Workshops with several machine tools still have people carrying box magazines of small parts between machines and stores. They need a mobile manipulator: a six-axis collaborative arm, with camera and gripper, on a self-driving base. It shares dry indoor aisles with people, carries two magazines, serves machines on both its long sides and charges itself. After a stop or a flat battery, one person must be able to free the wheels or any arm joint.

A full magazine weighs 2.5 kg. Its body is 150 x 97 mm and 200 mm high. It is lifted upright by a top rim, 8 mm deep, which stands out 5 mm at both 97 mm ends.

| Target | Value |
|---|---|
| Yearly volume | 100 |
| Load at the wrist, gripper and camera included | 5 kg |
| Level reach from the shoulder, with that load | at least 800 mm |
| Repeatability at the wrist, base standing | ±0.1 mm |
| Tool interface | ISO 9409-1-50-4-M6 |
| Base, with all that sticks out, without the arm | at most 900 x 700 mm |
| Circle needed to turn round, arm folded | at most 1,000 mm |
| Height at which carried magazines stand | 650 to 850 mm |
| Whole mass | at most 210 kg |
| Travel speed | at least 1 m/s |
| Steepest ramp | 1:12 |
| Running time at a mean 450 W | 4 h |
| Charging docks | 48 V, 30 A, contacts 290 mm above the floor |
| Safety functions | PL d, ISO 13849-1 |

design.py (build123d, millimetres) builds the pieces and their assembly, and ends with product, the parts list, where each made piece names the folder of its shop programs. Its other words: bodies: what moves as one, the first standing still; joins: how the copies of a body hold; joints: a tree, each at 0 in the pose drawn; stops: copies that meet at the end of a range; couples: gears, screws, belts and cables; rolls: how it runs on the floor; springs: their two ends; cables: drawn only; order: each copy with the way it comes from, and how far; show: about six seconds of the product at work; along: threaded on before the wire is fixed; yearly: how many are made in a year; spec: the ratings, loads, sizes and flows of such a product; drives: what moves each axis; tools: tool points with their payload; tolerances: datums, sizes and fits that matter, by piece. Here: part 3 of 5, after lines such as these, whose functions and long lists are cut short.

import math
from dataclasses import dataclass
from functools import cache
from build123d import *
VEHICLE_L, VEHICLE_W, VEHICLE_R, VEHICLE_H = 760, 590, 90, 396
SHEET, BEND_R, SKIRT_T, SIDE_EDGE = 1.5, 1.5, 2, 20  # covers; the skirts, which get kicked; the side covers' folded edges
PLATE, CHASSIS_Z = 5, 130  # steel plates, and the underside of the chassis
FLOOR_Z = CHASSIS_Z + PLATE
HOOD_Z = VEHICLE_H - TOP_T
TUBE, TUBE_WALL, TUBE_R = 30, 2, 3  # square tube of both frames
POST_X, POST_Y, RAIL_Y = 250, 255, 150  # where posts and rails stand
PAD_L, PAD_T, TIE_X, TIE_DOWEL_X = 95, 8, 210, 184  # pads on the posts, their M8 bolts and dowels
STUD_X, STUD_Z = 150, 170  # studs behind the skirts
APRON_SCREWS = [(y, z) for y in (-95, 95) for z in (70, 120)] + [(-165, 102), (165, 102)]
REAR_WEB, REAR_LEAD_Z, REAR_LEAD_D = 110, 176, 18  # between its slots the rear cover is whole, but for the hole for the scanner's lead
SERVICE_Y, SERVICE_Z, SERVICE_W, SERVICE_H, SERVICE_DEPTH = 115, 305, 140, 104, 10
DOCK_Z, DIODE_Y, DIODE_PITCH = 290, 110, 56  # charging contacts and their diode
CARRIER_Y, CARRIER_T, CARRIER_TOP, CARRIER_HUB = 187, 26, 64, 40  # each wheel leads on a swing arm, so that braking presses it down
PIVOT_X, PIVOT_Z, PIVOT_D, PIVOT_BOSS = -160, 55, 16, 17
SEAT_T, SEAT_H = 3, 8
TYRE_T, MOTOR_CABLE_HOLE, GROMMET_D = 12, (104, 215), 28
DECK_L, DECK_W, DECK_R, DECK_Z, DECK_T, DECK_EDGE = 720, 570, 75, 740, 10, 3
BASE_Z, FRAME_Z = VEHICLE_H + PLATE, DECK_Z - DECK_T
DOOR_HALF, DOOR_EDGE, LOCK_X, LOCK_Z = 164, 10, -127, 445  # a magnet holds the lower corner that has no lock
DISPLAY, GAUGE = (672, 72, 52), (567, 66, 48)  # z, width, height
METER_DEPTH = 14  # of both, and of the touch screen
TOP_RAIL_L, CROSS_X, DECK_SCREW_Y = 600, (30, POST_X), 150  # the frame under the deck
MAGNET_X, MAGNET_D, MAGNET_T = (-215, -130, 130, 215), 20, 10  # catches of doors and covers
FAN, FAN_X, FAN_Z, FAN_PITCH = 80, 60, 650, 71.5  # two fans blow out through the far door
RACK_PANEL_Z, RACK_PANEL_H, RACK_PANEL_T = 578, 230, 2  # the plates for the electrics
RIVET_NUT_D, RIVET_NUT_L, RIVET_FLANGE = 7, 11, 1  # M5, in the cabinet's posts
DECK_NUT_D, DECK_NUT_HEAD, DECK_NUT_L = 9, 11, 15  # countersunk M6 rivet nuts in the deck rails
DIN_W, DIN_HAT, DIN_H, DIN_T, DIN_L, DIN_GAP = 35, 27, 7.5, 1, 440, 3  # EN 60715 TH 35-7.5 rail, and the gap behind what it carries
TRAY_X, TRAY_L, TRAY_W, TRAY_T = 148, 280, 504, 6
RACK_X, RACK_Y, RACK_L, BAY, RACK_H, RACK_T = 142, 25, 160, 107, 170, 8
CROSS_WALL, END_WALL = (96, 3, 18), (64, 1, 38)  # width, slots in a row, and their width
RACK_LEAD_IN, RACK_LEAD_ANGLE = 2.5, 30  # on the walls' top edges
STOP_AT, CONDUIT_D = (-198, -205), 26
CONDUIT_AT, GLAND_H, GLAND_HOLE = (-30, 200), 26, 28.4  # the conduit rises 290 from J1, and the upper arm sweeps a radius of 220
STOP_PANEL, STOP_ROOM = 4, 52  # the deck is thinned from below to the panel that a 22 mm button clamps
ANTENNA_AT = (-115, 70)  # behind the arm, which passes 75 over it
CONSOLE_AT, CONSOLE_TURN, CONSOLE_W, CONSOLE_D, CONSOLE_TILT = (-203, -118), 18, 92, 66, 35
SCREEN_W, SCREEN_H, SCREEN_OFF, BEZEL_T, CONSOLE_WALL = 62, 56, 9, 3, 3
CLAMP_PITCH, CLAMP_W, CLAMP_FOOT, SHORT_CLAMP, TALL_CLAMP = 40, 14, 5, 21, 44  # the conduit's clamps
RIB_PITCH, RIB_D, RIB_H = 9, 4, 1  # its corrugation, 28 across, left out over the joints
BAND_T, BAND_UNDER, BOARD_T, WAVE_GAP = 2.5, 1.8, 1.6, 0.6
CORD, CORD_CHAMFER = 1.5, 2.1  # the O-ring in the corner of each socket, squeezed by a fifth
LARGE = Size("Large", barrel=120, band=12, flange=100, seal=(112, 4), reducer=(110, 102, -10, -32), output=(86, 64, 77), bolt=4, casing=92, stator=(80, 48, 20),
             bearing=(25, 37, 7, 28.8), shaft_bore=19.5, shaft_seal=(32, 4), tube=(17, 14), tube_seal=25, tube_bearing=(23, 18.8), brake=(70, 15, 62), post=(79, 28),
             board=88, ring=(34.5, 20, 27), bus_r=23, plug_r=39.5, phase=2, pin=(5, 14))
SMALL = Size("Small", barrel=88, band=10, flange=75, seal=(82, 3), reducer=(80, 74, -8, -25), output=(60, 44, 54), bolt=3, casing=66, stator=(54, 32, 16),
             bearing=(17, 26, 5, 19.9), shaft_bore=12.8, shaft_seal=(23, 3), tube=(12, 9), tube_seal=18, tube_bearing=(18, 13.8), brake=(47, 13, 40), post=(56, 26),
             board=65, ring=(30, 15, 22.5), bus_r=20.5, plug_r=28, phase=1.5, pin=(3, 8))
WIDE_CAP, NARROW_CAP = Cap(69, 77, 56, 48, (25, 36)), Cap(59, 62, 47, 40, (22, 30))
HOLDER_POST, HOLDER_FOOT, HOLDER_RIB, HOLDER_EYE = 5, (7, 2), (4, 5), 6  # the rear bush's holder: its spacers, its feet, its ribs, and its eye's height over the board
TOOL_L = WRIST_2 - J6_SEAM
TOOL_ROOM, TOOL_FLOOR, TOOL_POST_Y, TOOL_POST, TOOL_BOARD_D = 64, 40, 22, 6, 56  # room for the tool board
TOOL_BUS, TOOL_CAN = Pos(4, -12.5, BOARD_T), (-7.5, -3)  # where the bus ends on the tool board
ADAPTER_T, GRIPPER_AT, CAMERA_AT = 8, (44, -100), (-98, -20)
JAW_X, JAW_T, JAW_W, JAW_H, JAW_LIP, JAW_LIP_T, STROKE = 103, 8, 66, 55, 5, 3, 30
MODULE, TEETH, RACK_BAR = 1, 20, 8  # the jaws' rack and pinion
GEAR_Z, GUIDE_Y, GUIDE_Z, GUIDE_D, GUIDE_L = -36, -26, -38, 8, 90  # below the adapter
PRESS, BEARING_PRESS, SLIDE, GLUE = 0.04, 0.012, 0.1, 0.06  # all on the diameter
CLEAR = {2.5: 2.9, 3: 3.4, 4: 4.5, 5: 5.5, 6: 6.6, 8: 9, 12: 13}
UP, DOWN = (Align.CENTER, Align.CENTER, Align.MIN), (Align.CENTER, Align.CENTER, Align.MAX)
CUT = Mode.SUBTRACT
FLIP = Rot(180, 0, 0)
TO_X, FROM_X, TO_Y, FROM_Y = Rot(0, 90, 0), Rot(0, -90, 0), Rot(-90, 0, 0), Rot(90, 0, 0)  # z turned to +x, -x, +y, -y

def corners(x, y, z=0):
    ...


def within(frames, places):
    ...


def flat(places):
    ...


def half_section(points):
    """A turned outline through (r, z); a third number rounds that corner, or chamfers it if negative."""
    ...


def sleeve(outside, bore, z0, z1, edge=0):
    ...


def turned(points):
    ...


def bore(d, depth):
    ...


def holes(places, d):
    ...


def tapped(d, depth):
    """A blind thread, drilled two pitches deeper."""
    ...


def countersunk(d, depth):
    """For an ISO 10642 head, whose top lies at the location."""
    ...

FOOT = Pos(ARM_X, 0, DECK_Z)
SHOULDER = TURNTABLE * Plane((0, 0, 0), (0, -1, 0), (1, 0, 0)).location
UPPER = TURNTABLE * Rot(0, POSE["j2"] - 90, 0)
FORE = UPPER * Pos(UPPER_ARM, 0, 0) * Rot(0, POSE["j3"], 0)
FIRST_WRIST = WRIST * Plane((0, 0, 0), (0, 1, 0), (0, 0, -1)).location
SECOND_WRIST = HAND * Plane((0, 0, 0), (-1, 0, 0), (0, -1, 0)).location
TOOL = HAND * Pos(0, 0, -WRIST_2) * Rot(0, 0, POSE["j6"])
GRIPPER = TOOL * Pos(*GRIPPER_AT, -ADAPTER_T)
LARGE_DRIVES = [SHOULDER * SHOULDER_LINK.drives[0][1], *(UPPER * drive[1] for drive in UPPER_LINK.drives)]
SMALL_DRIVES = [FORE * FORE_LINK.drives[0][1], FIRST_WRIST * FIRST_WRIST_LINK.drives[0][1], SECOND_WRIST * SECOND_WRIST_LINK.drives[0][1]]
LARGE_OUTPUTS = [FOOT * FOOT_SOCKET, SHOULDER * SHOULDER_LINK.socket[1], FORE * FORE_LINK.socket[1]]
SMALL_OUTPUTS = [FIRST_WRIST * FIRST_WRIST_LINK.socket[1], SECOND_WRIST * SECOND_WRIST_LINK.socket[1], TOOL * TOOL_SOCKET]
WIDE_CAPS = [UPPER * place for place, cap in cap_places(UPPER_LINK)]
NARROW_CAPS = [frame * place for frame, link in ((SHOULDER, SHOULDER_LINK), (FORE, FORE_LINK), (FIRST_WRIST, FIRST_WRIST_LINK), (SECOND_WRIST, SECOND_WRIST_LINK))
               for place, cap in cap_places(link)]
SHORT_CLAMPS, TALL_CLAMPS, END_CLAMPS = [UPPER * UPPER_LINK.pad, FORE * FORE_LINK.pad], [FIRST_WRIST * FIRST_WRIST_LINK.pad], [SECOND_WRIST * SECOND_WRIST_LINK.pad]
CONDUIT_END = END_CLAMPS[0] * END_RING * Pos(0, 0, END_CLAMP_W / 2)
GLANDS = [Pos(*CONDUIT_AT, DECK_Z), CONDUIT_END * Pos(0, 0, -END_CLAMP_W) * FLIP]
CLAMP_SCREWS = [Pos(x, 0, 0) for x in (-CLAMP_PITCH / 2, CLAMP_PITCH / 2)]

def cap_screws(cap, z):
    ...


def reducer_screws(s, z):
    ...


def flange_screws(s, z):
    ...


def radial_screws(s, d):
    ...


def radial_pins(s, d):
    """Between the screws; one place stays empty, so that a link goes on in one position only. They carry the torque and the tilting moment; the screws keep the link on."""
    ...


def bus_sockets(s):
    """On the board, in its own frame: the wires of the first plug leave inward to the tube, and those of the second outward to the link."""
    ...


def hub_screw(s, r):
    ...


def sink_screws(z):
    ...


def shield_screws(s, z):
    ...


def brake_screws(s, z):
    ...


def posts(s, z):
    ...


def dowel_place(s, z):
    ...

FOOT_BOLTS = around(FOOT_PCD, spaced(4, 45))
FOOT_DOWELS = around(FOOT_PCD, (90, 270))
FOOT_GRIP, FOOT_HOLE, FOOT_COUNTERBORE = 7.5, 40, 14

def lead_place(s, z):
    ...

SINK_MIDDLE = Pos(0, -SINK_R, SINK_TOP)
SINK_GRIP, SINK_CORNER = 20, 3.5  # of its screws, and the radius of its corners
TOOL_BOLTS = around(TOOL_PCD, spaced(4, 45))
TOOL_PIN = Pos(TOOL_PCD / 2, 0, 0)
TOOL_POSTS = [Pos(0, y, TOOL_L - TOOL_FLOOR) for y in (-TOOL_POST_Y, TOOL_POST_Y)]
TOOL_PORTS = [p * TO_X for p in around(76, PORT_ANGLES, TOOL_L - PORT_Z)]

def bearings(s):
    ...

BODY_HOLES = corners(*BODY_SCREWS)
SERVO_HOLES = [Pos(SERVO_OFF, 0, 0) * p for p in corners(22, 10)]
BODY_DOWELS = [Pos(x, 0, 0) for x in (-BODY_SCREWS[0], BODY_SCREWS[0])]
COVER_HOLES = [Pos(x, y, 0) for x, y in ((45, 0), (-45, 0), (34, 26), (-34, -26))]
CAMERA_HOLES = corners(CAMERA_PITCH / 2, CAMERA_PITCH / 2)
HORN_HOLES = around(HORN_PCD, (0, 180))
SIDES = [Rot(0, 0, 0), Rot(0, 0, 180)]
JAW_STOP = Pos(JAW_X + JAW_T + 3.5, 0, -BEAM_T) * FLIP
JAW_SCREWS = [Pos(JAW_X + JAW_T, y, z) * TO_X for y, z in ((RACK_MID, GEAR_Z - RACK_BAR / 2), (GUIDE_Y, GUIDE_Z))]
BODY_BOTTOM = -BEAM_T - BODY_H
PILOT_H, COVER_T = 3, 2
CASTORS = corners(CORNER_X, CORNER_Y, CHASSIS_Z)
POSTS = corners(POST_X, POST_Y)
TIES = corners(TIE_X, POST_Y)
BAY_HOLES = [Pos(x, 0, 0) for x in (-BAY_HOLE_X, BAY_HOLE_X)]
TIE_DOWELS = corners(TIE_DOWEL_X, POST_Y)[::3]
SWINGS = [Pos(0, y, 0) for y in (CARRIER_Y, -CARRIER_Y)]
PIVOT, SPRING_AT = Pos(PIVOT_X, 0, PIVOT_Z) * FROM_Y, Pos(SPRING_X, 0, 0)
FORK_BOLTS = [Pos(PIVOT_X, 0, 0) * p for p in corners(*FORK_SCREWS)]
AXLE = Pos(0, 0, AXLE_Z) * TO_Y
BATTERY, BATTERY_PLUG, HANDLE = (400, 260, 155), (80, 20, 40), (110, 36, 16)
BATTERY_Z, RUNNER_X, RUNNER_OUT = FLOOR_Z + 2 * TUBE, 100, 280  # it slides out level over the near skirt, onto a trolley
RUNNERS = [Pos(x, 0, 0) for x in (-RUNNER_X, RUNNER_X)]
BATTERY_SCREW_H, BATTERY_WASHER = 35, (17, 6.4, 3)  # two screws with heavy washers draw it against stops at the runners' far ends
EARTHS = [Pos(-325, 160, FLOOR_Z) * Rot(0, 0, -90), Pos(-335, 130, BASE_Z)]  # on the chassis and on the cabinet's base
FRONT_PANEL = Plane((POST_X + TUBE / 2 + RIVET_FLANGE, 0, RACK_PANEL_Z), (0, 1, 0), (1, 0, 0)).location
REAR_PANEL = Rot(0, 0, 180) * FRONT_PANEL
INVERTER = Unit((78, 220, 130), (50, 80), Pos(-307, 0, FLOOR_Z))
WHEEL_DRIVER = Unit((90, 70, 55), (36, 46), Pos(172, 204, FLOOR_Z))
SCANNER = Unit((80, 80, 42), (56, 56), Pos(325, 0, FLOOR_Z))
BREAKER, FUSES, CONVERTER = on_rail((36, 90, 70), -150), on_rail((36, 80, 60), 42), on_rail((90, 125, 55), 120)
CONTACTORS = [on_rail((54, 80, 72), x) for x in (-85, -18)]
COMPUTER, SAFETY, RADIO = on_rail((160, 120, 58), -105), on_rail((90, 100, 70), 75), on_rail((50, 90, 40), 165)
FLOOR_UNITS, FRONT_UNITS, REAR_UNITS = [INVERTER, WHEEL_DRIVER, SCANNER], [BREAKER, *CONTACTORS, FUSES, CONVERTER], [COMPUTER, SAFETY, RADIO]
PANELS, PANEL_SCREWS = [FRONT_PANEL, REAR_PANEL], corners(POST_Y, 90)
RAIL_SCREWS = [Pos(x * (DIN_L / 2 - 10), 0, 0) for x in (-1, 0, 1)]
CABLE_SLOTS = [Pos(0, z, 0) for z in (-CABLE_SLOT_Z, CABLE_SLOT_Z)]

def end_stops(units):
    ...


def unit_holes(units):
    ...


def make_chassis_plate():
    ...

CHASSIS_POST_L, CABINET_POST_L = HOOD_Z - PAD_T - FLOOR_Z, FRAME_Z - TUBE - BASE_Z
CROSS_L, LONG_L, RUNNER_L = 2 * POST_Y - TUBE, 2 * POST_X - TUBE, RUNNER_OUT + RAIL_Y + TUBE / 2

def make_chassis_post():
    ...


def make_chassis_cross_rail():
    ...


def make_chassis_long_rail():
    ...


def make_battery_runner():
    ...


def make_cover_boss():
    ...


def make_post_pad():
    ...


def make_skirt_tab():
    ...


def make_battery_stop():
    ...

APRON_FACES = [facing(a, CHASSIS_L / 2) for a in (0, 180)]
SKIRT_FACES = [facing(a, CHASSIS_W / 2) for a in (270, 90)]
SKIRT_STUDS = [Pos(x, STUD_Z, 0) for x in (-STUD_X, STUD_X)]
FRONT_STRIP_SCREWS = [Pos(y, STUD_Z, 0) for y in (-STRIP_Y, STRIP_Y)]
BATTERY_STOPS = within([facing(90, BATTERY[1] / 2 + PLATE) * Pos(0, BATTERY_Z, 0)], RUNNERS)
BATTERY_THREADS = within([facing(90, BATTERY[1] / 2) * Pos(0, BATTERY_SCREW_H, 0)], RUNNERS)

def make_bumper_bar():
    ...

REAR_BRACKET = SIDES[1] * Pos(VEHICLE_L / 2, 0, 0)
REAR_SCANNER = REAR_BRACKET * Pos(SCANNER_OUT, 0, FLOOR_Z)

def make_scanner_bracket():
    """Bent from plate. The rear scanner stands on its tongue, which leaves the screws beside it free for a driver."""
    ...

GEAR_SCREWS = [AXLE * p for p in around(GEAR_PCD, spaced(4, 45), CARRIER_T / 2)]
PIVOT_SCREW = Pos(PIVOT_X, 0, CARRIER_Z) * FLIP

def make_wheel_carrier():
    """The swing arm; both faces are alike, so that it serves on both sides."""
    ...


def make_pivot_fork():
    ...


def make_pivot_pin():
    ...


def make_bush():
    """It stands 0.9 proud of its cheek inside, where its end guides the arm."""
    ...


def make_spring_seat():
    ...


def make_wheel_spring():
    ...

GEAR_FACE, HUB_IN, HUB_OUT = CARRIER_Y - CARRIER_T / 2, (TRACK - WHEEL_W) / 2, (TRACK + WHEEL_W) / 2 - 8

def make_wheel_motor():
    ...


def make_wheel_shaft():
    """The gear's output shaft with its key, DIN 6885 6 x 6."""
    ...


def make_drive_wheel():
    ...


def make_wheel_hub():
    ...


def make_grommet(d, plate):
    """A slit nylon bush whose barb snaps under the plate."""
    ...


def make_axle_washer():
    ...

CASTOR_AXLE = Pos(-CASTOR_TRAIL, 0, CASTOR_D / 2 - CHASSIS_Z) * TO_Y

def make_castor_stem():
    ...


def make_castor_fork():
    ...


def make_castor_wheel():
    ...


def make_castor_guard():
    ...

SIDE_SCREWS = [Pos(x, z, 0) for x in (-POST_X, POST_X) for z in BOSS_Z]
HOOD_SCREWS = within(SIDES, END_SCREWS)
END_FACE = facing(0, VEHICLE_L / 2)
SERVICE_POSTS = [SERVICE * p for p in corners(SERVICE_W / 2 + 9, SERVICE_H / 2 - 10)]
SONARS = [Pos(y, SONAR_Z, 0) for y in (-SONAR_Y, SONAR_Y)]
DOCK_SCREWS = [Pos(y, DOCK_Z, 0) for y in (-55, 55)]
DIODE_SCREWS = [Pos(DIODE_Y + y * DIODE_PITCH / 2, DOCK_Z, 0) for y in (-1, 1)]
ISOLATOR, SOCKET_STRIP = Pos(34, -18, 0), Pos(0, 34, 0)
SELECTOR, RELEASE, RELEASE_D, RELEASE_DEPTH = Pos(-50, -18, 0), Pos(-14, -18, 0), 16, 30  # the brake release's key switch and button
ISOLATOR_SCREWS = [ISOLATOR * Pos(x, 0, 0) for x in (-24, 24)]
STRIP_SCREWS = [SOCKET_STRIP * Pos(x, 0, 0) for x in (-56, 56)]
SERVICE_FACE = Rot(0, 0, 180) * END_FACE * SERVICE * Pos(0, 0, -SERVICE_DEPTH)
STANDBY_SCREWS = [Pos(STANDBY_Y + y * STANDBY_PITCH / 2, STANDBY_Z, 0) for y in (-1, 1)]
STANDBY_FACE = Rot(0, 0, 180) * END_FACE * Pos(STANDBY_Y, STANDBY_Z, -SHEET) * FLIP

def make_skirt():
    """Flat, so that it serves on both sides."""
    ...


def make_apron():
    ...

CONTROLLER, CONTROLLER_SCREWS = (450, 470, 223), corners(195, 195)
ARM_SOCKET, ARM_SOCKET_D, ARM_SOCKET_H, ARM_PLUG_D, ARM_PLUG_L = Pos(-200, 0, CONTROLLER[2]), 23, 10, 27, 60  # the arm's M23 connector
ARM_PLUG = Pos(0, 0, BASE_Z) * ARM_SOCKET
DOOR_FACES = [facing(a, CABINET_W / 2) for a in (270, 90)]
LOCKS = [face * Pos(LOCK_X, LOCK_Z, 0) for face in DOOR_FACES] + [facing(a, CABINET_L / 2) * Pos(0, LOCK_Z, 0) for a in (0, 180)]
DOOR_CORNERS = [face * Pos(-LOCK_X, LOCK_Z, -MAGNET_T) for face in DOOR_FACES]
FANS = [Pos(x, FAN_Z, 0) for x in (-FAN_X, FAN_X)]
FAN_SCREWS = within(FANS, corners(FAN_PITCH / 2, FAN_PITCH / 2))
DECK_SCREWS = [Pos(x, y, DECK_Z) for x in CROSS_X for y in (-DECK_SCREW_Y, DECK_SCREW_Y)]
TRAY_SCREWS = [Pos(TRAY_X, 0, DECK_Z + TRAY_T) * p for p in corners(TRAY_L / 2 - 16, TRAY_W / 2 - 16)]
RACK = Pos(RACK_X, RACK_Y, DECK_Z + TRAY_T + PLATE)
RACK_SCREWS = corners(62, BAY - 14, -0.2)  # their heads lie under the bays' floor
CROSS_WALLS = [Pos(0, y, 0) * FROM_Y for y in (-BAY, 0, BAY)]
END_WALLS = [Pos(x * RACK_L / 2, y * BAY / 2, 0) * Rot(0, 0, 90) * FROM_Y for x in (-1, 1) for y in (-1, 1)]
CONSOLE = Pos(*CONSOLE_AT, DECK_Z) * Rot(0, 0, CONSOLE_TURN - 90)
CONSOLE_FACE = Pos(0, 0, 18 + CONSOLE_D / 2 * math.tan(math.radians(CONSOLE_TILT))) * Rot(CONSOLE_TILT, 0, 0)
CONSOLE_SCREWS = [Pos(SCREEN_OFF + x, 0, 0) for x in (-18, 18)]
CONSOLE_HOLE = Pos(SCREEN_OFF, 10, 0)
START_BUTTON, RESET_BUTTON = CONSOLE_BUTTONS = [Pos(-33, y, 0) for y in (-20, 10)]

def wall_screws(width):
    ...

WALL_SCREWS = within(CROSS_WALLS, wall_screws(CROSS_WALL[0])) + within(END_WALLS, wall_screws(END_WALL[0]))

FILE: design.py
def make_deck():
    with BuildPart() as part:
        with BuildSketch(Plane.XY.offset(FRAME_Z)):
            RectangleRounded(DECK_L, DECK_W, DECK_R)
        extrude(amount=DECK_T)
        fillet(part.edges().group_by(Axis.Z)[-1], DECK_EDGE)
        for places, d in ((within([FOOT], FOOT_BOLTS), CLEAR[8]), (within([FOOT], FOOT_DOWELS), 5.98), ([FOOT], FOOT_HOLE), ([Pos(*STOP_AT)], 22.3), (GLANDS[:1], GLAND_HOLE),
                          (TRAY_SCREWS, 5), (within([CONSOLE], CONSOLE_SCREWS), 4), ([CONSOLE * CONSOLE_HOLE], 12), ([Pos(*ANTENNA_AT)], 16.3)):
            with Locations((0, 0, DECK_Z)), Locations(*flat(places)):
                bore(d, DECK_T)
        with Locations(*DECK_SCREWS):
            countersunk(6, DECK_T)
        with Locations(Pos(*STOP_AT, FRAME_Z) * FLIP):
            bore(STOP_ROOM, DECK_T - STOP_PANEL)
    return part.part


def make_tray():
    with BuildPart() as part:
        with BuildSketch(Plane.XY.offset(DECK_Z)):
            with Locations((TRAY_X, 0)):
                RectangleRounded(TRAY_L, TRAY_W, 8)
            holes(within([RACK], RACK_SCREWS), 4)
        extrude(amount=TRAY_T)
        with Locations(*TRAY_SCREWS):
            countersunk(5, TRAY_T)
    return part.part


def make_rack_base():
    with BuildPart() as part:
        with BuildSketch():
            RectangleRounded(RACK_L + 14, 2 * BAY + 14, 4)
            with Locations((0, -BAY / 2), (0, BAY / 2)), GridLocations(68, 1, 2, 1):
                RectangleRounded(58, 64, 8, mode=CUT)
        extrude(amount=-PLATE)
        with Locations(*RACK_SCREWS, *[Pos(0, 0, -PLATE) * p for p in WALL_SCREWS]):
            countersunk(4, PLATE)
    return part.part


def wall_side(width, slots, slot_w):
    with BuildSketch() as side:
        Rectangle(width, RACK_H, align=(Align.CENTER, Align.MIN))
        fillet(side.vertices().group_by(Axis.Y)[-1], 3)
        for z, height in ((48, 60), (125, 70)):
            with Locations((0, z)), GridLocations(slot_w + 11, 1, slots, 1):
                RectangleRounded(slot_w, height, 4, mode=CUT)
    return side.sketch


def rack_wall(width, slots, slot_w):
    with BuildPart() as part:
        extrude(wall_side(width, slots, slot_w), amount=RACK_T / 2, both=True)
        with BuildSketch(Plane.YZ):
            run = RACK_LEAD_IN / math.tan(math.radians(RACK_LEAD_ANGLE))
            Polygon((RACK_H - run, RACK_T / 2), (RACK_H, RACK_T / 2 - RACK_LEAD_IN), (RACK_H, RACK_T / 2), align=None)
            mirror(about=Plane.XZ)
        extrude(amount=width / 2, both=True, mode=CUT)
        with Locations(*wall_screws(width)):
            tapped(4, 13)
    return part.part


def make_rack_cross_wall():
    return rack_wall(*CROSS_WALL)


def make_rack_end_wall():
    return rack_wall(*END_WALL)


def console_section(inset):
    slope, half = math.tan(math.radians(CONSOLE_TILT)), CONSOLE_D / 2 - inset
    middle = CONSOLE_FACE.position.Z - 2 * inset / math.cos(math.radians(CONSOLE_TILT))
    with BuildSketch(Plane.YZ) as section:
        Polygon((-half, inset), (half, inset), (half, middle + half * slope), (-half, middle - half * slope), align=None)
        if not inset:
            fillet(section.vertices().sort_by(Axis.Y)[2:], 3)
    return section.sketch


def make_console():
    with BuildPart() as part:
        extrude(console_section(0), amount=CONSOLE_W / 2, both=True)
        extrude(console_section(CONSOLE_WALL), amount=CONSOLE_W / 2 - CONSOLE_WALL, both=True, mode=CUT)
        with Locations(CONSOLE_FACE):
            with Locations((SCREEN_OFF, 0)):
                Box(SCREEN_W + 0.6, SCREEN_H + 0.6, BEZEL_T, align=DOWN, mode=CUT)
                Box(SCREEN_W - 7.4, SCREEN_H - 7.4, 2 * CONSOLE_WALL + 0.1, align=DOWN, mode=CUT)
            with Locations(*CONSOLE_BUTTONS):
                bore(12.4, 2 * CONSOLE_WALL + 0.1)
        with Locations((0, 0, 3.5)):
            with Locations(*CONSOLE_SCREWS):
                bore(CLEAR[4], 4)
            with Locations(CONSOLE_HOLE):
                bore(12, 4)
    return part.part


# ================================================================ bought electrics
def make_unit(unit):
    length, width, height = unit.size
    with BuildPart() as part:
        Box(length, width, height - 8, align=UP)
        chamfer(part.edges().group_by(Axis.Z)[-1], 1.5)
        with Locations((0, 0, height - 8)):
            Box(max(length - 8, 3), width / 2, 8, align=UP)
        if unit.pitch:
            with Locations(*unit.holes), Locations(FLIP):
                bore(4, 10)
        else:  # two sprung catches snap behind the rail's wings
            wall, top = DIN_W / 2 + 0.1, DIN_H - DIN_GAP
            with BuildSketch(Plane.YZ):
                Polygon((0, 0), (wall + 0.3, 0), (wall - 0.7, top - DIN_T - 0.6), (wall - 0.7, top - DIN_T), (wall, top - DIN_T), (wall, 16), (wall - 1, 16), (wall - 1, top), (0, top), align=None)
                with Locations((wall + 1.4, 0)):
                    Rectangle(1.5, 16, align=(Align.MIN, Align.MIN))
                mirror(about=Plane.YZ)
            extrude(amount=length / 2, both=True, mode=CUT)
    return part.part


def make_earth_lug():
    with BuildPart() as part:
        revolve(half_section(sleeve(9, 4.3, 0, 1.5)), Axis.Z)
        with Locations((8, 0, 0)):
            Box(8.4, 4.4, 1.5, align=UP)
        with Locations((9.1, 0, 0)):
            Box(6.2, 4.4, 4.4, align=UP)
    return part.part


def make_scanner():
    with BuildPart() as part:
        with BuildSketch():
            RectangleRounded(*SCANNER.size[:2], 10)
        extrude(amount=SCANNER.size[2])
        with Locations((0, 0, SCANNER.size[2])):
            add(turned([(0, 0), (30, 0), (38, 34), (38, 42, 3), (0, 42)]))
        with Locations(*SCANNER.holes), Locations(FLIP):
            bore(4, 10)
    return part.part


def make_battery():
    """Two ribs guide it between the runners; its handles face the near side and its plug the far one."""
    length, width, height = BATTERY
    with BuildPart() as part:
        Box(*BATTERY, align=UP)
        fillet(part.edges().filter_by(Axis.Z), 8)
        with GridLocations(2 * RUNNER_X - TUBE - 12, 1, 2, 1):
            Box(10, width - 20, 4, align=DOWN)
        with Locations((0, width / 2 + BATTERY_PLUG[1] / 2, height - 10)):
            Box(*BATTERY_PLUG, align=DOWN)
        with BuildSketch(Plane.XY.offset(height / 2)):
            with Locations((0, -width / 2)), Locations(*RUNNERS):
                RectangleRounded(HANDLE[0] + 16, 2 * HANDLE[1] + 16, 14)
                RectangleRounded(HANDLE[0], 2 * HANDLE[1], 6, mode=CUT)
        extrude(amount=HANDLE[2] / 2, both=True)
        with Locations(*BATTERY_THREADS):
            bore(6, 14)
    return part.part


def make_controller():
    with BuildPart() as part:
        Box(*CONTROLLER, align=UP)
        fillet(part.edges().filter_by(Axis.Z), 10)
        with Locations((0, CONTROLLER[1] / 2, 120)), GridLocations(22, 1, 14, 1):
            Box(10, 6, 130, mode=CUT)
        with Locations(*CONTROLLER_SCREWS), Locations(FLIP):
            bore(6, 12)
        with Locations(ARM_SOCKET):
            Cylinder(ARM_SOCKET_D / 2, ARM_SOCKET_H, align=UP)
    return part.part


def make_arm_plug():
    """It ends the arm's lead, and passes the holes in foot, deck and arm plate when the arm is taken off."""
    r, thread, nut = ARM_PLUG_D / 2, ARM_SOCKET_D / 2, 2 * ARM_SOCKET_H
    return turned([(thread, 0), (r, 0, -0.5), (r, nut, -0.5), (r - 1.5, nut), (r - 1.5, ARM_PLUG_L, 4), (0, ARM_PLUG_L), (0, ARM_SOCKET_H + 2), (thread, ARM_SOCKET_H + 2)])


def panel_meter(width, height, wall):
    """A spring arm on each side snaps behind the wall."""
    side, root = width / 2 - 4, METER_DEPTH - 1.5
    with BuildPart() as part:
        with BuildSketch():
            RectangleRounded(width, height, 3)
        extrude(amount=BEZEL_T)
        with BuildSketch():
            RectangleRounded(width - 8, height - 8, 1)
        extrude(amount=-METER_DEPTH)
        with Locations((0, 0, BEZEL_T)):
            Box(width - 12, height - 12, 0.6, align=DOWN, mode=CUT)
        with Locations((-side, 0), (side, 0)):
            Box(6, 12, root, align=DOWN, mode=CUT)
        with BuildSketch(Plane.XZ):
            Polygon((side - 1.2, -root), (side, -root), (side, -8), (side + 0.9, -wall - 0.8), (side + 0.9, -wall), (side - 1.2, -wall), align=None)
            mirror(about=Plane.YZ)
        extrude(amount=5, both=True)
    return part.part


def surface_part(width, height, depth, pitch, recesses):
    """A switch or socket that is screwed on from behind."""
    with BuildPart() as part:
        with BuildSketch():
            RectangleRounded(width, height, 3)
        extrude(amount=depth)
        with Locations((-pitch / 2, 0), (pitch / 2, 0)), Locations(FLIP):
            bore(4, depth - 1)
        for x, w, h, step in recesses:
            with Locations((x, 0, depth)):
                Box(w, h, abs(step), align=UP if step > 0 else DOWN, mode=Mode.ADD if step > 0 else CUT)
    return part.part


def make_fan():
    with BuildPart() as part:
        with BuildSketch():
            RectangleRounded(FAN, FAN, 4)
            Circle(FAN / 2 - 2, mode=CUT)
            Circle(15)
            with PolarLocations(26, 7):
                Rectangle(27, 9, rotation=15)
            holes(corners(FAN_PITCH / 2, FAN_PITCH / 2), 4.3)
        extrude(amount=-25)
    return part.part


def make_stop_collar():
    return turned([(0, -48), (11, -48), (11, 0), (24, 0), (24, 4, 2), (15, 7), (15, 26, -1), (9, 26), (9, 14), (0, 14)])


def make_stop_button():
    return turned([(0, 20), (8.9, 20), (8.9, 34), (19, 34), (19, 43, 5), (0, 47)])


def make_start_button():
    return turned([(0, -12), (6, -12), (6, 0), (7.5, 0), (7.5, 2, -0.8), (5, 2), (5, 4, 1), (0, 4)])


def make_reset_button():
    return turned([(0, -12), (6, -12), (6, 0), (9, 0), (9, 2, -0.8), (7.5, 2), (7.5, 7, 2), (0, 7)])


def release_switch(*front):
    return [(0, -RELEASE_DEPTH), (RELEASE_D / 2, -RELEASE_DEPTH, -0.5), (RELEASE_D / 2, 0), (11, 0), (11, 7, -1), *front]


def make_release_selector():
    with BuildPart() as part:
        revolve(half_section(release_switch((0, 7))), Axis.Z)
        with Locations((0, 0, 7)):
            Box(2, 8, 6, align=DOWN, mode=CUT)
    return part.part


def make_release_button():
    """Its collar keeps it from being pressed by chance."""
    return turned(release_switch((8, 7), (8, 5), (0, 5)))


def make_sonar():
    return turned([(0, -24), (9, -24), (9, 0), (11, 0), (11, 2, -0.8), (7, 2), (7, 1), (0, 1)])


def make_antenna():
    return turned([(0, -DECK_T - 10), (8, -DECK_T - 10, -0.8), (8, 0), (24, 0), (24, 15, 8), (0, 15)])


def make_conduit_gland():
    hole = CONDUIT_D / 2 + RIB_H + 0.2  # its claws, which lock in the conduit's last grooves, are left out
    return turned([(11, -DECK_T - 8), (14, -DECK_T - 8), (14, 0), (19, 0), (19, 6, -1), (17, 6), (17, GLAND_H, -1), (hole, GLAND_H), (hole, 4), (11, 4)])


def make_panel_lock():
    with BuildPart() as part:
        revolve(half_section([(0, -8), (2.5, -8, -0.5), (2.5, 0), (9, 0), (9, 3, -1), (0, 3)]), Axis.Z)
        with Locations((0, 0, 3)):
            Box(10, 1.8, 1.6, align=DOWN, mode=CUT)
    return part.part


# ================================================================ standard parts
HEADS = {2.5: (4.5, 2), 3: (5.5, 2.5), 4: (7, 3), 5: (8.5, 4), 6: (10, 5), 8: (13, 6)}  # head, key
BUTTONS = {3: (5.7, 1.65, 2), 4: (7.6, 2.2, 2.5), 5: (9.5, 2.75, 3), 6: (10.5, 3.3, 4)}  # head, height, key


def screw(d, length, head, key, top, depth):
    with BuildPart() as part:
        revolve(half_section([(0, -length), (d / 2, -length, -0.1 * d), *head, (0, top)]), Axis.Z)
        with BuildSketch(Plane.XY.offset(top)):
            RegularPolygon(key / 2, 6, major_radius=False)
        extrude(amount=-depth, mode=CUT)
    return part.part


@cache
def make_cap_screw(d, length):
    head, key = HEADS[d]
    return screw(d, length, [(d / 2, 0), (head / 2, 0), (head / 2, d, -0.1 * d)], key, d, 0.55 * d)


@cache
def make_button_screw(d, length):
    head, top, key = BUTTONS[d]
    return screw(d, length, [(d / 2, 0), (head / 2, 0), (head / 2, 0.15 * top), (0.4 * head, 0.6 * top), (0.62 * key, top)], key, top, 0.6 * top)


@cache
def make_flat_screw(d, length):
    return screw(d, length, [(d / 2, -0.62 * d), (1.12 * d, 0)], BUTTONS[d][2], 0, 0.4 * d)


@cache
def make_nut(d, across, height):
    with BuildPart() as part:
        with BuildSketch():
            RegularPolygon(across / 2, 6, major_radius=False)
            Circle(d / 2, mode=CUT)
        extrude(amount=height)
    return part.part


@cache
def make_lock_nut(d, across, height, overall):
    with BuildPart() as part:
        add(make_nut(d, across, height))
        revolve(half_section([(d / 2, height), (0.47 * across, height), (0.4 * across, overall), (d / 2, overall)]), Axis.Z)
    return part.part


@cache
def make_set_screw(d, length):
    return screw(d, length, [(d / 2, 0)], d / 2, 0, 0.6 * d)


def make_dowel(d, length):
    return turned([(0, 0), (d / 2, 0, -0.1 * d), (d / 2, length, -0.1 * d), (0, length)])


def make_rivet_nut():
    r, end = (RIVET_NUT_D + PRESS) / 2, -RIVET_FLANGE - RIVET_NUT_L  # its bulge behind the wall is left out
    return turned([(2.5, 0), (5, 0), (5, -RIVET_FLANGE), (r, -RIVET_FLANGE), (r, end, -0.4), (2.5, end)])


def make_deck_nut():
    r = (DECK_NUT_D + PRESS) / 2  # its bulge behind the wall is left out
    return turned([(3, 0), (DECK_NUT_HEAD / 2, 0), (r, r - DECK_NUT_HEAD / 2), (r, -DECK_NUT_L, -0.4), (3, -DECK_NUT_L)])


def make_washer(outside, hole, t):
    return turned(sleeve(outside, hole, 0, t))


def make_stud():
    return turned([(0, 0), (2.5, 0), (2.5, 14, -0.4), (0, 14)])


def make_standoff():
    return turned(sleeve(4.2, 3, 0, SERVICE_DEPTH))


def make_magnet():
    return turned([(0, 0), (MAGNET_D / 2, 0), (MAGNET_D / 2, MAGNET_T), (0, MAGNET_T)])


# ================================================================ where every copy stands
AXLES, JAWS = within(SIDES, [AXLE]), within([GRIPPER], SIDES)
SPRING_SEATS = within(within(SWINGS, [SPRING_AT]), [Pos(0, 0, CARRIER_TOP), Pos(0, 0, CHASSIS_Z) * FLIP])
LARGE_BOARDS, SMALL_BOARDS = (within(drives, [Pos(0, 0, s.board_z) * FLIP]) for s, drives in ((LARGE, LARGE_DRIVES), (SMALL, SMALL_DRIVES)))
TOOL_BOARD = TOOL * Pos(0, 0, TOOL_L - TOOL_FLOOR + TOOL_POST)
BUS_SOCKETS = within(LARGE_BOARDS, bus_sockets(LARGE)) + within(SMALL_BOARDS, bus_sockets(SMALL)) + [TOOL_BOARD * TOOL_BUS]
PLACES = {
    # Chassis
    "Chassis plate": [Pos()],
    "Chassis post": [Pos(0, 0, FLOOR_Z + CHASSIS_POST_L / 2) * p * FROM_X for p in POSTS],
    "Chassis cross rail": within(SIDES, [Pos(POST_X, 0, FLOOR_Z + TUBE / 2) * Rot(0, 0, 90)]),
    "Chassis long rail": within(SIDES, [Pos(0, RAIL_Y, FLOOR_Z + TUBE / 2)]),
    "Battery runner": within(RUNNERS, [Pos(0, RUNNER_L / 2 - RUNNER_OUT, BATTERY_Z - TUBE / 2) * Rot(0, 0, 90)]),
    "Battery stop": BATTERY_STOPS,
    "Post pad": [Pos(0, 0, HOOD_Z - PAD_T) * p * SIDES[p.position.X < 0] for p in POSTS],
    "Skirt tab": within(within(SKIRT_FACES, SKIRT_STUDS) + within(APRON_FACES[:1], FRONT_STRIP_SCREWS), [Pos(0, FLOOR_Z - STUD_Z, 0)]),
    "Cover boss": within(SKIRT_FACES, SIDE_SCREWS),
    "Bumper bar": APRON_FACES,
    # Running gear
    "Castor guard": CASTORS,
    "Castor stem": CASTORS,
    "Castor fork": CASTORS,
    "Castor wheel": within(CASTORS, [CASTOR_AXLE]),
    "Castor nut": within(CASTORS, [Pos(0, 0, PLATE)]),
    "Pivot fork": SWINGS,
    "Bush": within(SWINGS, [PIVOT, PIVOT * FLIP]),
    "Fork screw": within(SWINGS, within(FORK_BOLTS, [Pos(0, 0, FLOOR_Z)])),
    "Wheel carrier": SWINGS,
    "Pivot pin": within(SWINGS, [PIVOT]),

    "Pivot screw": within(SWINGS, [PIVOT_SCREW * Pos(0, 0, 8 + PIVOT_D / 2 - 0.02 - PIVOT_BOSS)]),
    "Spring seat": SPRING_SEATS,
    "Seat screw": within(SPRING_SEATS, [Pos(0, 0, SEAT_H)]),
    "Wheel spring": within(SPRING_SEATS[::2], [Pos(0, 0, SEAT_T)]),
    "Wheel motor": AXLES,
    "Wheel shaft": AXLES,
    "Gear screw": within(within(SIDES, SWINGS[:1]), GEAR_SCREWS),
    "Drive wheel": AXLES,
    "Wheel hub": AXLES,
    "Axle washer": AXLES,
    "Axle screw": within(AXLES, [Pos(0, 0, HUB_OUT + 3)]),
    # Electrics of the vehicle
    "Battery": [Pos(0, 0, BATTERY_Z)],
    "Battery washer": within(BATTERY_STOPS, [Pos(0, BATTERY_SCREW_H, 0)]),
    "Battery screw": within(BATTERY_STOPS, [Pos(0, BATTERY_SCREW_H, BATTERY_WASHER[2])]),
    "Inverter": [INVERTER.place],
    "Wheel driver": [WHEEL_DRIVER.place],
    "Scanner": [SCANNER.place],
    "Floor screw": [Pos(0, 0, -PLATE) * p * FLIP for p in unit_holes(FLOOR_UNITS)],
    "Grommet": [Pos(*MOTOR_CABLE_HOLE, CHASSIS_Z)],
    "Earth lug": EARTHS,
    "Earth screw": within(EARTHS, [Pos(0, 0, 1.5)]),
    # Covers of the vehicle
    "Skirt": [SKIRT_FACES[0], SKIRT_FACES[1] * Pos(0, 0, SKIRT_T) * Rot(0, 180, 0)],
    "Skirt stud": within(SKIRT_FACES, within(SKIRT_STUDS, [Pos(0, 0, SKIRT_T) * FLIP])),
    "Skirt nut": within(SKIRT_FACES, within(SKIRT_STUDS, [Pos(0, 0, -PLATE) * FLIP])),
    "Apron": APRON_FACES,
    "Apron screw": within(APRON_FACES[:1], [Pos(*p, SHEET) for p in APRON_SCREWS]) + within(APRON_FACES[1:], [Pos(*p, SHEET) for p in APRON_SCREWS[4:]]),
    "Scanner bracket": [REAR_BRACKET],
    "Bracket screw": within(APRON_FACES[1:], [Pos(*p, SHEET + PLATE) for p in APRON_SCREWS[:4]]),
    "Rear scanner": [REAR_SCANNER],
    "Rear scanner screw": within([REAR_SCANNER * Pos(0, 0, -PLATE)], within(SCANNER.holes, [FLIP])),
    "Top plate": [Pos()],
    "Front cover": [Pos()],
    "Strip screw": within([END_FACE], FRONT_STRIP_SCREWS),
    "Strip nut": within(APRON_FACES[:1], within(FRONT_STRIP_SCREWS, [Pos(0, 0, -PLATE) * FLIP])),
    "Rear cover": SIDES[1:],
    "Scanner grommet": [SIDES[1] * END_FACE * Pos(0, REAR_LEAD_Z, -SHEET)],
    "Side cover": within(SKIRT_FACES, [Pos(0, 0, SHEET)]),
    "Side screw": within(SKIRT_FACES, within(SIDE_SCREWS, [Pos(0, 0, SHEET)])),
    "Hood screw": within(HOOD_SCREWS, [Pos(0, 0, HOOD_Z - SHEET) * FLIP]),
    "Service standoff": within([SIDES[1] * END_FACE], within(SERVICE_POSTS, [FLIP])),
    "Service plate": [SERVICE_FACE],
    "Service screw": within([SIDES[1] * END_FACE], within(SERVICE_POSTS, [Pos(0, 0, -SERVICE_DEPTH - SHEET) * FLIP])),
    "Isolator": [SERVICE_FACE * ISOLATOR],
    "Socket strip": [SERVICE_FACE * SOCKET_STRIP],
    "Release selector": [SERVICE_FACE * SELECTOR],
    "Release button": [SERVICE_FACE * RELEASE],
    "Release nut": within([SERVICE_FACE], within([SELECTOR, RELEASE], [Pos(0, 0, -SHEET) * FLIP])),
    "Standby battery": [STANDBY_FACE],
    "Standby screw": within([SIDES[1] * END_FACE], STANDBY_SCREWS),
    "Dock contacts": [END_FACE * Pos(0, DOCK_Z, 0)],
    "Dock diode": [END_FACE * Pos(DIODE_Y, DOCK_Z, -SHEET) * FLIP],
    "Diode screw": within([END_FACE], DIODE_SCREWS),
    "Fitting screw": within(within([SERVICE_FACE], ISOLATOR_SCREWS + STRIP_SCREWS) + within([END_FACE], DOCK_SCREWS), [Pos(0, 0, -SHEET) * FLIP]),
    "Sonar": within([SIDES[1] * END_FACE], SONARS),
    "Sonar nut": within([SIDES[1] * END_FACE], within(SONARS, [Pos(0, 0, -SHEET) * FLIP])),
    # Cabinet
    "Cabinet base": [Pos()],
    "Cabinet post": [Pos(0, 0, BASE_Z + CABINET_POST_L / 2) * p * SIDES[p.position.X > 0] * FROM_X for p in POSTS],
    "Top rail": within(SIDES, [Pos(0, POST_Y, FRAME_Z - TUBE / 2)]),
    "Deck rail": [Pos(x, 0, FRAME_Z - TUBE / 2) * Rot(0, 0, 90) for x in CROSS_X],
    "Arm plate": [Pos()],
    "Lock tab": within(LOCKS + DOOR_CORNERS, [Pos(0, BASE_Z - LOCK_Z, -SHEET)]),
    "Tie washer": within(TIES, [Pos(0, 0, BASE_Z)]),
    "Tie bolt": within(TIES, [Pos(0, 0, BASE_Z + 1.6)]),
    "Tie dowel": within(TIE_DOWELS, [Pos(0, 0, HOOD_Z - PAD_T)]),
    "Bay grommet": within(BAY_HOLES, [Pos(0, 0, HOOD_Z)]),
    "Door magnet": within(SIDES, [Pos(x, POST_Y + TUBE / 2, FRAME_Z - TUBE / 2) * TO_Y for x in MAGNET_X]),
    "Corner magnet": within(DOOR_CORNERS, [Pos(0, 0, -SHEET)]),
    "Arm controller": [Pos(0, 0, BASE_Z)],
    "Controller screw": within(CONTROLLER_SCREWS, [Pos(0, 0, VEHICLE_H) * FLIP]),
    "Electrics panel": PANELS,
    "Slot edging": within(PANELS, CABLE_SLOTS),
    "DIN rail": within(PANELS, [Pos(0, 0, RACK_PANEL_T)]),
    "Rail screw": within(PANELS, within(RAIL_SCREWS, [Pos(0, 0, RACK_PANEL_T + DIN_T)])),
    "Rail nut": within(PANELS, within(RAIL_SCREWS, [FLIP])),
    "Panel screw": within(PANELS, within(PANEL_SCREWS, [Pos(0, 0, RACK_PANEL_T)])),
    "Rivet nut": within(PANELS, PANEL_SCREWS),
    "Breaker": [FRONT_PANEL * BREAKER.place],
    "Contactor": [FRONT_PANEL * u.place for u in CONTACTORS],
    "Fuse holder": [FRONT_PANEL * FUSES.place],
    "Converter": [FRONT_PANEL * CONVERTER.place],
    "Computer": [REAR_PANEL * COMPUTER.place],
    "Safety controller": [REAR_PANEL * SAFETY.place],
    "Radio": [REAR_PANEL * RADIO.place],
    "End bracket": within([FRONT_PANEL], end_stops(FRONT_UNITS)) + within([REAR_PANEL], end_stops(REAR_UNITS)),
    "Cabinet cover": SIDES,
    "Display door": DOOR_FACES[:1],
    "Fan door": DOOR_FACES[1:],
    "Panel lock": LOCKS,
    "Status display": [DOOR_FACES[0] * Pos(0, DISPLAY[0], 0)],
    "Battery gauge": [DOOR_FACES[0] * Pos(0, GAUGE[0], 0)],
    "Fan": within(DOOR_FACES[1:], within(FANS, [Pos(0, 0, -SHEET)])),
    "Fan screw": within(DOOR_FACES[1:], FAN_SCREWS),
    "Fan nut": within(DOOR_FACES[1:], within(FAN_SCREWS, [Pos(0, 0, -SHEET - 25) * FLIP])),
    # Deck
    "Deck": [Pos()],
    "Deck screw": DECK_SCREWS,
    "Deck nut": within(DECK_SCREWS, [Pos(0, 0, -DECK_T)]),
    "Tray": [Pos()],
    "Tray screw": TRAY_SCREWS,
    "Rack base": [RACK],
    "Rack cross wall": within([RACK], CROSS_WALLS),
    "Rack end wall": within([RACK], END_WALLS),
    "Wall screw": within([RACK * Pos(0, 0, -PLATE)], WALL_SCREWS),
    "Rack screw": within([RACK], RACK_SCREWS),
    "Stop collar": [Pos(*STOP_AT, DECK_Z)],
    "Stop button": [Pos(*STOP_AT, DECK_Z)],
    "Stop nut": [Pos(*STOP_AT, DECK_Z - STOP_PANEL) * FLIP],
    "Antenna": [Pos(*ANTENNA_AT, DECK_Z)],
    "Antenna nut": [Pos(*ANTENNA_AT, FRAME_Z) * FLIP],
    "Conduit gland": GLANDS,
    "Gland nut": [Pos(*CONDUIT_AT, FRAME_Z) * FLIP],
    "Console": [CONSOLE],
    "Console screw": within([CONSOLE * Pos(0, 0, 3)], CONSOLE_SCREWS),
    "Touch screen": [CONSOLE * CONSOLE_FACE * Pos(SCREEN_OFF, 0, -BEZEL_T)],
    "Start button": [CONSOLE * CONSOLE_FACE * START_BUTTON],
    "Reset button": [CONSOLE * CONSOLE_FACE * RESET_BUTTON],
    "Button nut": within([CONSOLE * CONSOLE_FACE], within(CONSOLE_BUTTONS, [Pos(0, 0, -2 * CONSOLE_WALL) * FLIP])),
    # Links of the arm
    "Foot": [FOOT],
    "Foot dowel": within([FOOT * Pos(0, 0, -9)], FOOT_DOWELS),
    "Foot bolt": within([FOOT * Pos(0, 0, FOOT_GRIP)], FOOT_BOLTS),
    "Shoulder": [SHOULDER],
    "Upper arm": [UPPER],
    "Forearm": [FORE],
    "Wrist 1": [FIRST_WRIST],
    "Wrist 2": [SECOND_WRIST],
    "Wide cap": WIDE_CAPS,
    "Shoulder cap": NARROW_CAPS[:1],
    "Narrow cap": NARROW_CAPS[1:],
    "Wide cap seal": WIDE_CAPS,
    "Shoulder cap seal": NARROW_CAPS[:1],
    "Narrow cap seal": NARROW_CAPS[1:],
    "Cap screw": within(WIDE_CAPS, cap_screws(WIDE_CAP, 0)) + within(NARROW_CAPS, cap_screws(NARROW_CAP, 0)),
    "Short clamp": SHORT_CLAMPS,
    "Tall clamp": TALL_CLAMPS,
    "End clamp": END_CLAMPS,
    "Clamp screw": within(SHORT_CLAMPS + TALL_CLAMPS + END_CLAMPS, within(CLAMP_SCREWS, [Pos(0, 0, CLAMP_FOOT)])),
    "Conduit end": [CONDUIT_END],
    # Large joints
    "Large motor casing": LARGE_DRIVES,
    "Large end shield": LARGE_DRIVES,
    "Large rotor shaft": LARGE_DRIVES,
    "Large encoder hub": LARGE_DRIVES,
    "Large output flange": LARGE_OUTPUTS,
    "Large cable tube": LARGE_OUTPUTS,
    "Large drive board": LARGE_BOARDS,
    "Large wire holder": LARGE_DRIVES,
    "Large band": LARGE_OUTPUTS,
    "Large flexspline": LARGE_DRIVES,
    "Large circular spline": LARGE_OUTPUTS,
    "Large wave generator": LARGE_DRIVES,
    "Large stator": LARGE_DRIVES,
    "Large magnet rotor": LARGE_DRIVES,
    "Large bearing inner ring": within(LARGE_DRIVES, bearings(LARGE)),
    "Large bearing outer ring": within(LARGE_DRIVES, bearings(LARGE)),
    "Large wave washer": LARGE_DRIVES,
    "Large brake": LARGE_DRIVES,
    "Large brake disc": LARGE_DRIVES,
    "Large motor encoder": LARGE_DRIVES,
    "Large output encoder": LARGE_OUTPUTS,
    "Large lip seal": LARGE_DRIVES,
    "Large shaft seal": LARGE_DRIVES,
    "Large tube seal": LARGE_DRIVES,
    "Large tube bearing inner ring": LARGE_OUTPUTS,
    "Large tube bearing outer ring": LARGE_DRIVES,
    "Large O-ring": within(LARGE_OUTPUTS, [Pos(0, 0, LARGE.band - CORD / 2)]),
    "Large lead sleeve": within(LARGE_DRIVES, lead_place(LARGE, LARGE.shield_back)),
    "Large board post": within(LARGE_DRIVES, posts(LARGE, LARGE.shield_back)),
    "Large holder post": within(LARGE_DRIVES, posts(LARGE, LARGE.board_back)),
    "Large holder grommet": within(LARGE_DRIVES, [Pos(0, 0, LARGE.board_back - HOLDER_EYE)]),
    "Large tube grommet": within(LARGE_DRIVES, [Pos(0, 0, LARGE.tube_tip)]),
    "Large tube nut": within(LARGE_OUTPUTS, [Pos(0, 0, LARGE.floor)]),
    "Large reducer screw": within(LARGE_DRIVES, reducer_screws(LARGE, LARGE.reducer[2])),
    "Large flange screw": within(LARGE_OUTPUTS, flange_screws(LARGE, 1)),
    "Large socket screw": within(LARGE_OUTPUTS, radial_screws(LARGE, LARGE.socket - 0.6)),
    "Large shield screw": within(LARGE_DRIVES, shield_screws(LARGE, LARGE.shield_back)),
    "Large brake screw": within(LARGE_DRIVES, brake_screws(LARGE, LARGE.brake_back)),
    "Large board screw": within(LARGE_DRIVES, posts(LARGE, LARGE.board_back - HOLDER_POST - HOLDER_FOOT[1])),
    "Large reducer dowel": within(LARGE_DRIVES, dowel_place(LARGE, LARGE.seat - 4.5)),
    "Large socket dowel": within(LARGE_OUTPUTS, radial_pins(LARGE, LARGE.socket - 0.6)),
    "Large hub screw": within(LARGE_DRIVES, [hub_screw(LARGE, LARGE.flat + 6)]),
    "Heat sink": LARGE_DRIVES,
    "Gap pad": within(LARGE_DRIVES, [SINK_MIDDLE]),
    "Sink screw": within(LARGE_DRIVES, sink_screws(LARGE.shield_back - SINK_GRIP)),
    # Small joints
    "Small motor casing": SMALL_DRIVES,
    "Small end shield": SMALL_DRIVES,
    "Small rotor shaft": SMALL_DRIVES,
    "Small encoder hub": SMALL_DRIVES,
    "Small output flange": SMALL_OUTPUTS,
    "Small cable tube": SMALL_OUTPUTS,
    "Small drive board": SMALL_BOARDS,
    "Small wire holder": SMALL_DRIVES,
    "Small band": SMALL_OUTPUTS,
    "Small flexspline": SMALL_DRIVES,
    "Small circular spline": SMALL_OUTPUTS,
    "Small wave generator": SMALL_DRIVES,
    "Small stator": SMALL_DRIVES,
    "Small magnet rotor": SMALL_DRIVES,
    "Small bearing inner ring": within(SMALL_DRIVES, bearings(SMALL)),
    "Small bearing outer ring": within(SMALL_DRIVES, bearings(SMALL)),
    "Small wave washer": SMALL_DRIVES,
    "Small brake": SMALL_DRIVES,
    "Small brake disc": SMALL_DRIVES,
    "Small motor encoder": SMALL_DRIVES,
    "Small output encoder": SMALL_OUTPUTS,
    "Small lip seal": SMALL_DRIVES,
    "Small shaft seal": SMALL_DRIVES,
    "Small tube seal": SMALL_DRIVES,
    "Small tube bearing inner ring": SMALL_OUTPUTS,
    "Small tube bearing outer ring": SMALL_DRIVES,
    "Small O-ring": within(SMALL_OUTPUTS, [Pos(0, 0, SMALL.band - CORD / 2)]),
    "Small lead sleeve": within(SMALL_DRIVES, lead_place(SMALL, SMALL.shield_back)),
    "Small board post": within(SMALL_DRIVES, posts(SMALL, SMALL.shield_back)),
    "Small holder post": within(SMALL_DRIVES, posts(SMALL, SMALL.board_back)),
    "Small holder grommet": within(SMALL_DRIVES, [Pos(0, 0, SMALL.board_back - HOLDER_EYE)]),
    "Small tube grommet": within(SMALL_DRIVES, [Pos(0, 0, SMALL.tube_tip)]),
    "Small tube nut": within(SMALL_OUTPUTS, [Pos(0, 0, SMALL.floor)]),
    "Small reducer screw": within(SMALL_DRIVES, reducer_screws(SMALL, SMALL.reducer[2])),
    "Small flange screw": within(SMALL_OUTPUTS, flange_screws(SMALL, 1)),
    "Small socket screw": within(SMALL_OUTPUTS, radial_screws(SMALL, SMALL.socket - 0.6)),
    "Small shield screw": within(SMALL_DRIVES, shield_screws(SMALL, SMALL.shield_back)),
    "Small brake screw": within(SMALL_DRIVES, brake_screws(SMALL, SMALL.brake_back)),
    "Small board screw": within(SMALL_DRIVES, posts(SMALL, SMALL.board_back - HOLDER_POST - HOLDER_FOOT[1])),
    "Small reducer dowel": within(SMALL_DRIVES, dowel_place(SMALL, SMALL.seat - 4.5)),
    "Small socket dowel": within(SMALL_OUTPUTS, radial_pins(SMALL, SMALL.socket - 0.6)),
    "Small hub screw": within(SMALL_DRIVES, [hub_screw(SMALL, SMALL.flat + 6)]),
    # The bus's connectors, on the boards of J1 to J6 and of the tool
    "Bus socket": BUS_SOCKETS,
    "Bus plug": BUS_SOCKETS,
    "Arm plug": [ARM_PLUG],
    # Tool
    "Tool flange": [TOOL],
    "Tool board": [TOOL_BOARD],
    "Tool post": within([TOOL], TOOL_POSTS),
    "Tool board screw": within([TOOL * Pos(0, 0, TOOL_POST + BOARD_T)], TOOL_POSTS),
    "Tool port": within([TOOL], TOOL_PORTS),
    "Tool dowel": [TOOL * TOOL_PIN * Pos(0, 0, -6)],
    "Adapter": [TOOL],
    "Adapter screw": within([TOOL * Pos(0, 0, -ADAPTER_T)], within(TOOL_BOLTS, [FLIP])),
    "Gripper beam": [GRIPPER],
    "Gripper body": [GRIPPER],
    "Gripper cover": [GRIPPER],
    "Jaw": JAWS,
    "Gear rack": JAWS,
    "Jaw guide": within(JAWS, [JAW_SCREWS[1] * Pos(0, 0, -JAW_T)]),
    "Pinion": [GRIPPER],
    "Gripper servo": [GRIPPER],
    "Gripper servo horn": [GRIPPER],
    "Servo screw": within([GRIPPER * Pos(0, 0, ADAPTER_T)], SERVO_HOLES),
    "Pinion screw": within([GRIPPER * Pos(0, 0, GEAR_Z - RACK_BAR + 0.5)], within(HORN_HOLES, [FLIP])),
    "Gripper screw": within([GRIPPER * Pos(0, 0, ADAPTER_T)], BODY_HOLES),
    "Gripper dowel": within([GRIPPER * Pos(0, 0, ADAPTER_T - 20)], BODY_DOWELS),
    "Cover screw": within([GRIPPER * Pos(0, 0, BODY_BOTTOM - COVER_T)], within(COVER_HOLES, [FLIP])),
    "Jaw screw": within(JAWS, JAW_SCREWS),
    "Jaw stop": within(JAWS, [JAW_STOP]),
    "Camera": [TOOL * Pos(*CAMERA_AT, -ADAPTER_T)],
    "Lens": [TOOL * Pos(*CAMERA_AT, -ADAPTER_T)],
    "Camera screw": within([TOOL * Pos(*CAMERA_AT, 0)], CAMERA_HOLES),
}


def placed(name, piece):
    return [place * piece for place in PLACES[name]]


if __name__ == "__main__":
    assembly = Compound(children=[
        *placed("Chassis plate", make_chassis_plate()),  # Chassis plate
        *placed("Chassis post", make_chassis_post()),  # Chassis post
        *placed("Chassis cross rail", make_chassis_cross_rail()),  # Chassis cross rail
        *placed("Chassis long rail", make_chassis_long_rail()),  # Chassis long rail
        *placed("Battery runner", make_battery_runner()),  # Battery runner
        *placed("Battery stop", make_battery_stop()),  # Battery stop
        *placed("Post pad", make_post_pad()),  # Post pad
        *placed("Skirt tab", make_skirt_tab()),  # Skirt tab
        *placed("Cover boss", make_cover_boss()),  # Cover boss
        *placed("Bumper bar", make_bumper_bar()),  # Bumper bar
        *placed("Castor guard", make_castor_guard()),  # Castor guard
        *placed("Castor stem", make_castor_stem()),  # Castor stem
        *placed("Castor fork", make_castor_fork()),  # Castor fork
        *placed("Castor wheel", make_castor_wheel()),  # Castor wheel
        *placed("Castor nut", make_lock_nut(12, 18, 10.8, 14.4)),  # Castor nut
        *placed("Pivot fork", make_pivot_fork()),  # Pivot fork
        *placed("Bush", make_bush()),  # Bush
        *placed("Fork screw", make_flat_screw(6, 16)),  # Fork screw
        *placed("Wheel carrier", make_wheel_carrier()),  # Wheel carrier
        *placed("Pivot pin", make_pivot_pin()),  # Pivot pin
        *placed("Pivot screw", make_set_screw(6, 8)),  # Pivot screw
        *placed("Spring seat", make_spring_seat()),  # Spring seat
        *placed("Seat screw", make_button_screw(5, 16)),  # Seat screw
        *placed("Wheel spring", make_wheel_spring()),  # Wheel spring
        *placed("Wheel motor", make_wheel_motor()),  # Wheel motor
        *placed("Wheel shaft", make_wheel_shaft()),  # Wheel shaft
        *placed("Gear screw", make_cap_screw(5, 35)),  # Gear screw
        *placed("Drive wheel", make_drive_wheel()),  # Drive wheel
        *placed("Wheel hub", make_wheel_hub()),  # Wheel hub
        *placed("Axle washer", make_axle_washer()),  # Axle washer
        *placed("Axle screw", make_cap_screw(6, 16)),  # Axle screw
        *placed("Battery", make_battery()),  # Battery
        *placed("Battery washer", make_washer(*BATTERY_WASHER)),  # Battery washer
        *placed("Battery screw", make_cap_screw(6, 20)),  # Battery screw
        *placed("Inverter", make_unit(INVERTER)),  # Inverter
        *placed("Wheel driver", make_unit(WHEEL_DRIVER)),  # Wheel driver
        *placed("Scanner", make_scanner()),  # Scanner
        *placed("Floor screw", make_button_screw(4, 12)),  # Floor screw
        *placed("Grommet", make_grommet(GROMMET_D, PLATE)),  # Grommet
        *placed("Earth lug", make_earth_lug()),  # Earth lug
        *placed("Earth screw", make_cap_screw(4, 6)),  # Earth screw
        *placed("Skirt", make_skirt()),  # Skirt
        *placed("Skirt stud", make_stud()),  # Skirt stud
        *placed("Skirt nut", make_lock_nut(5, 8, 4.7, 6.2)),  # Skirt nut
        *placed("Apron", make_apron()),  # Apron
        *placed("Apron screw", make_button_screw(5, 8)),  # Apron screw
        *placed("Scanner bracket", make_scanner_bracket()),  # Scanner bracket
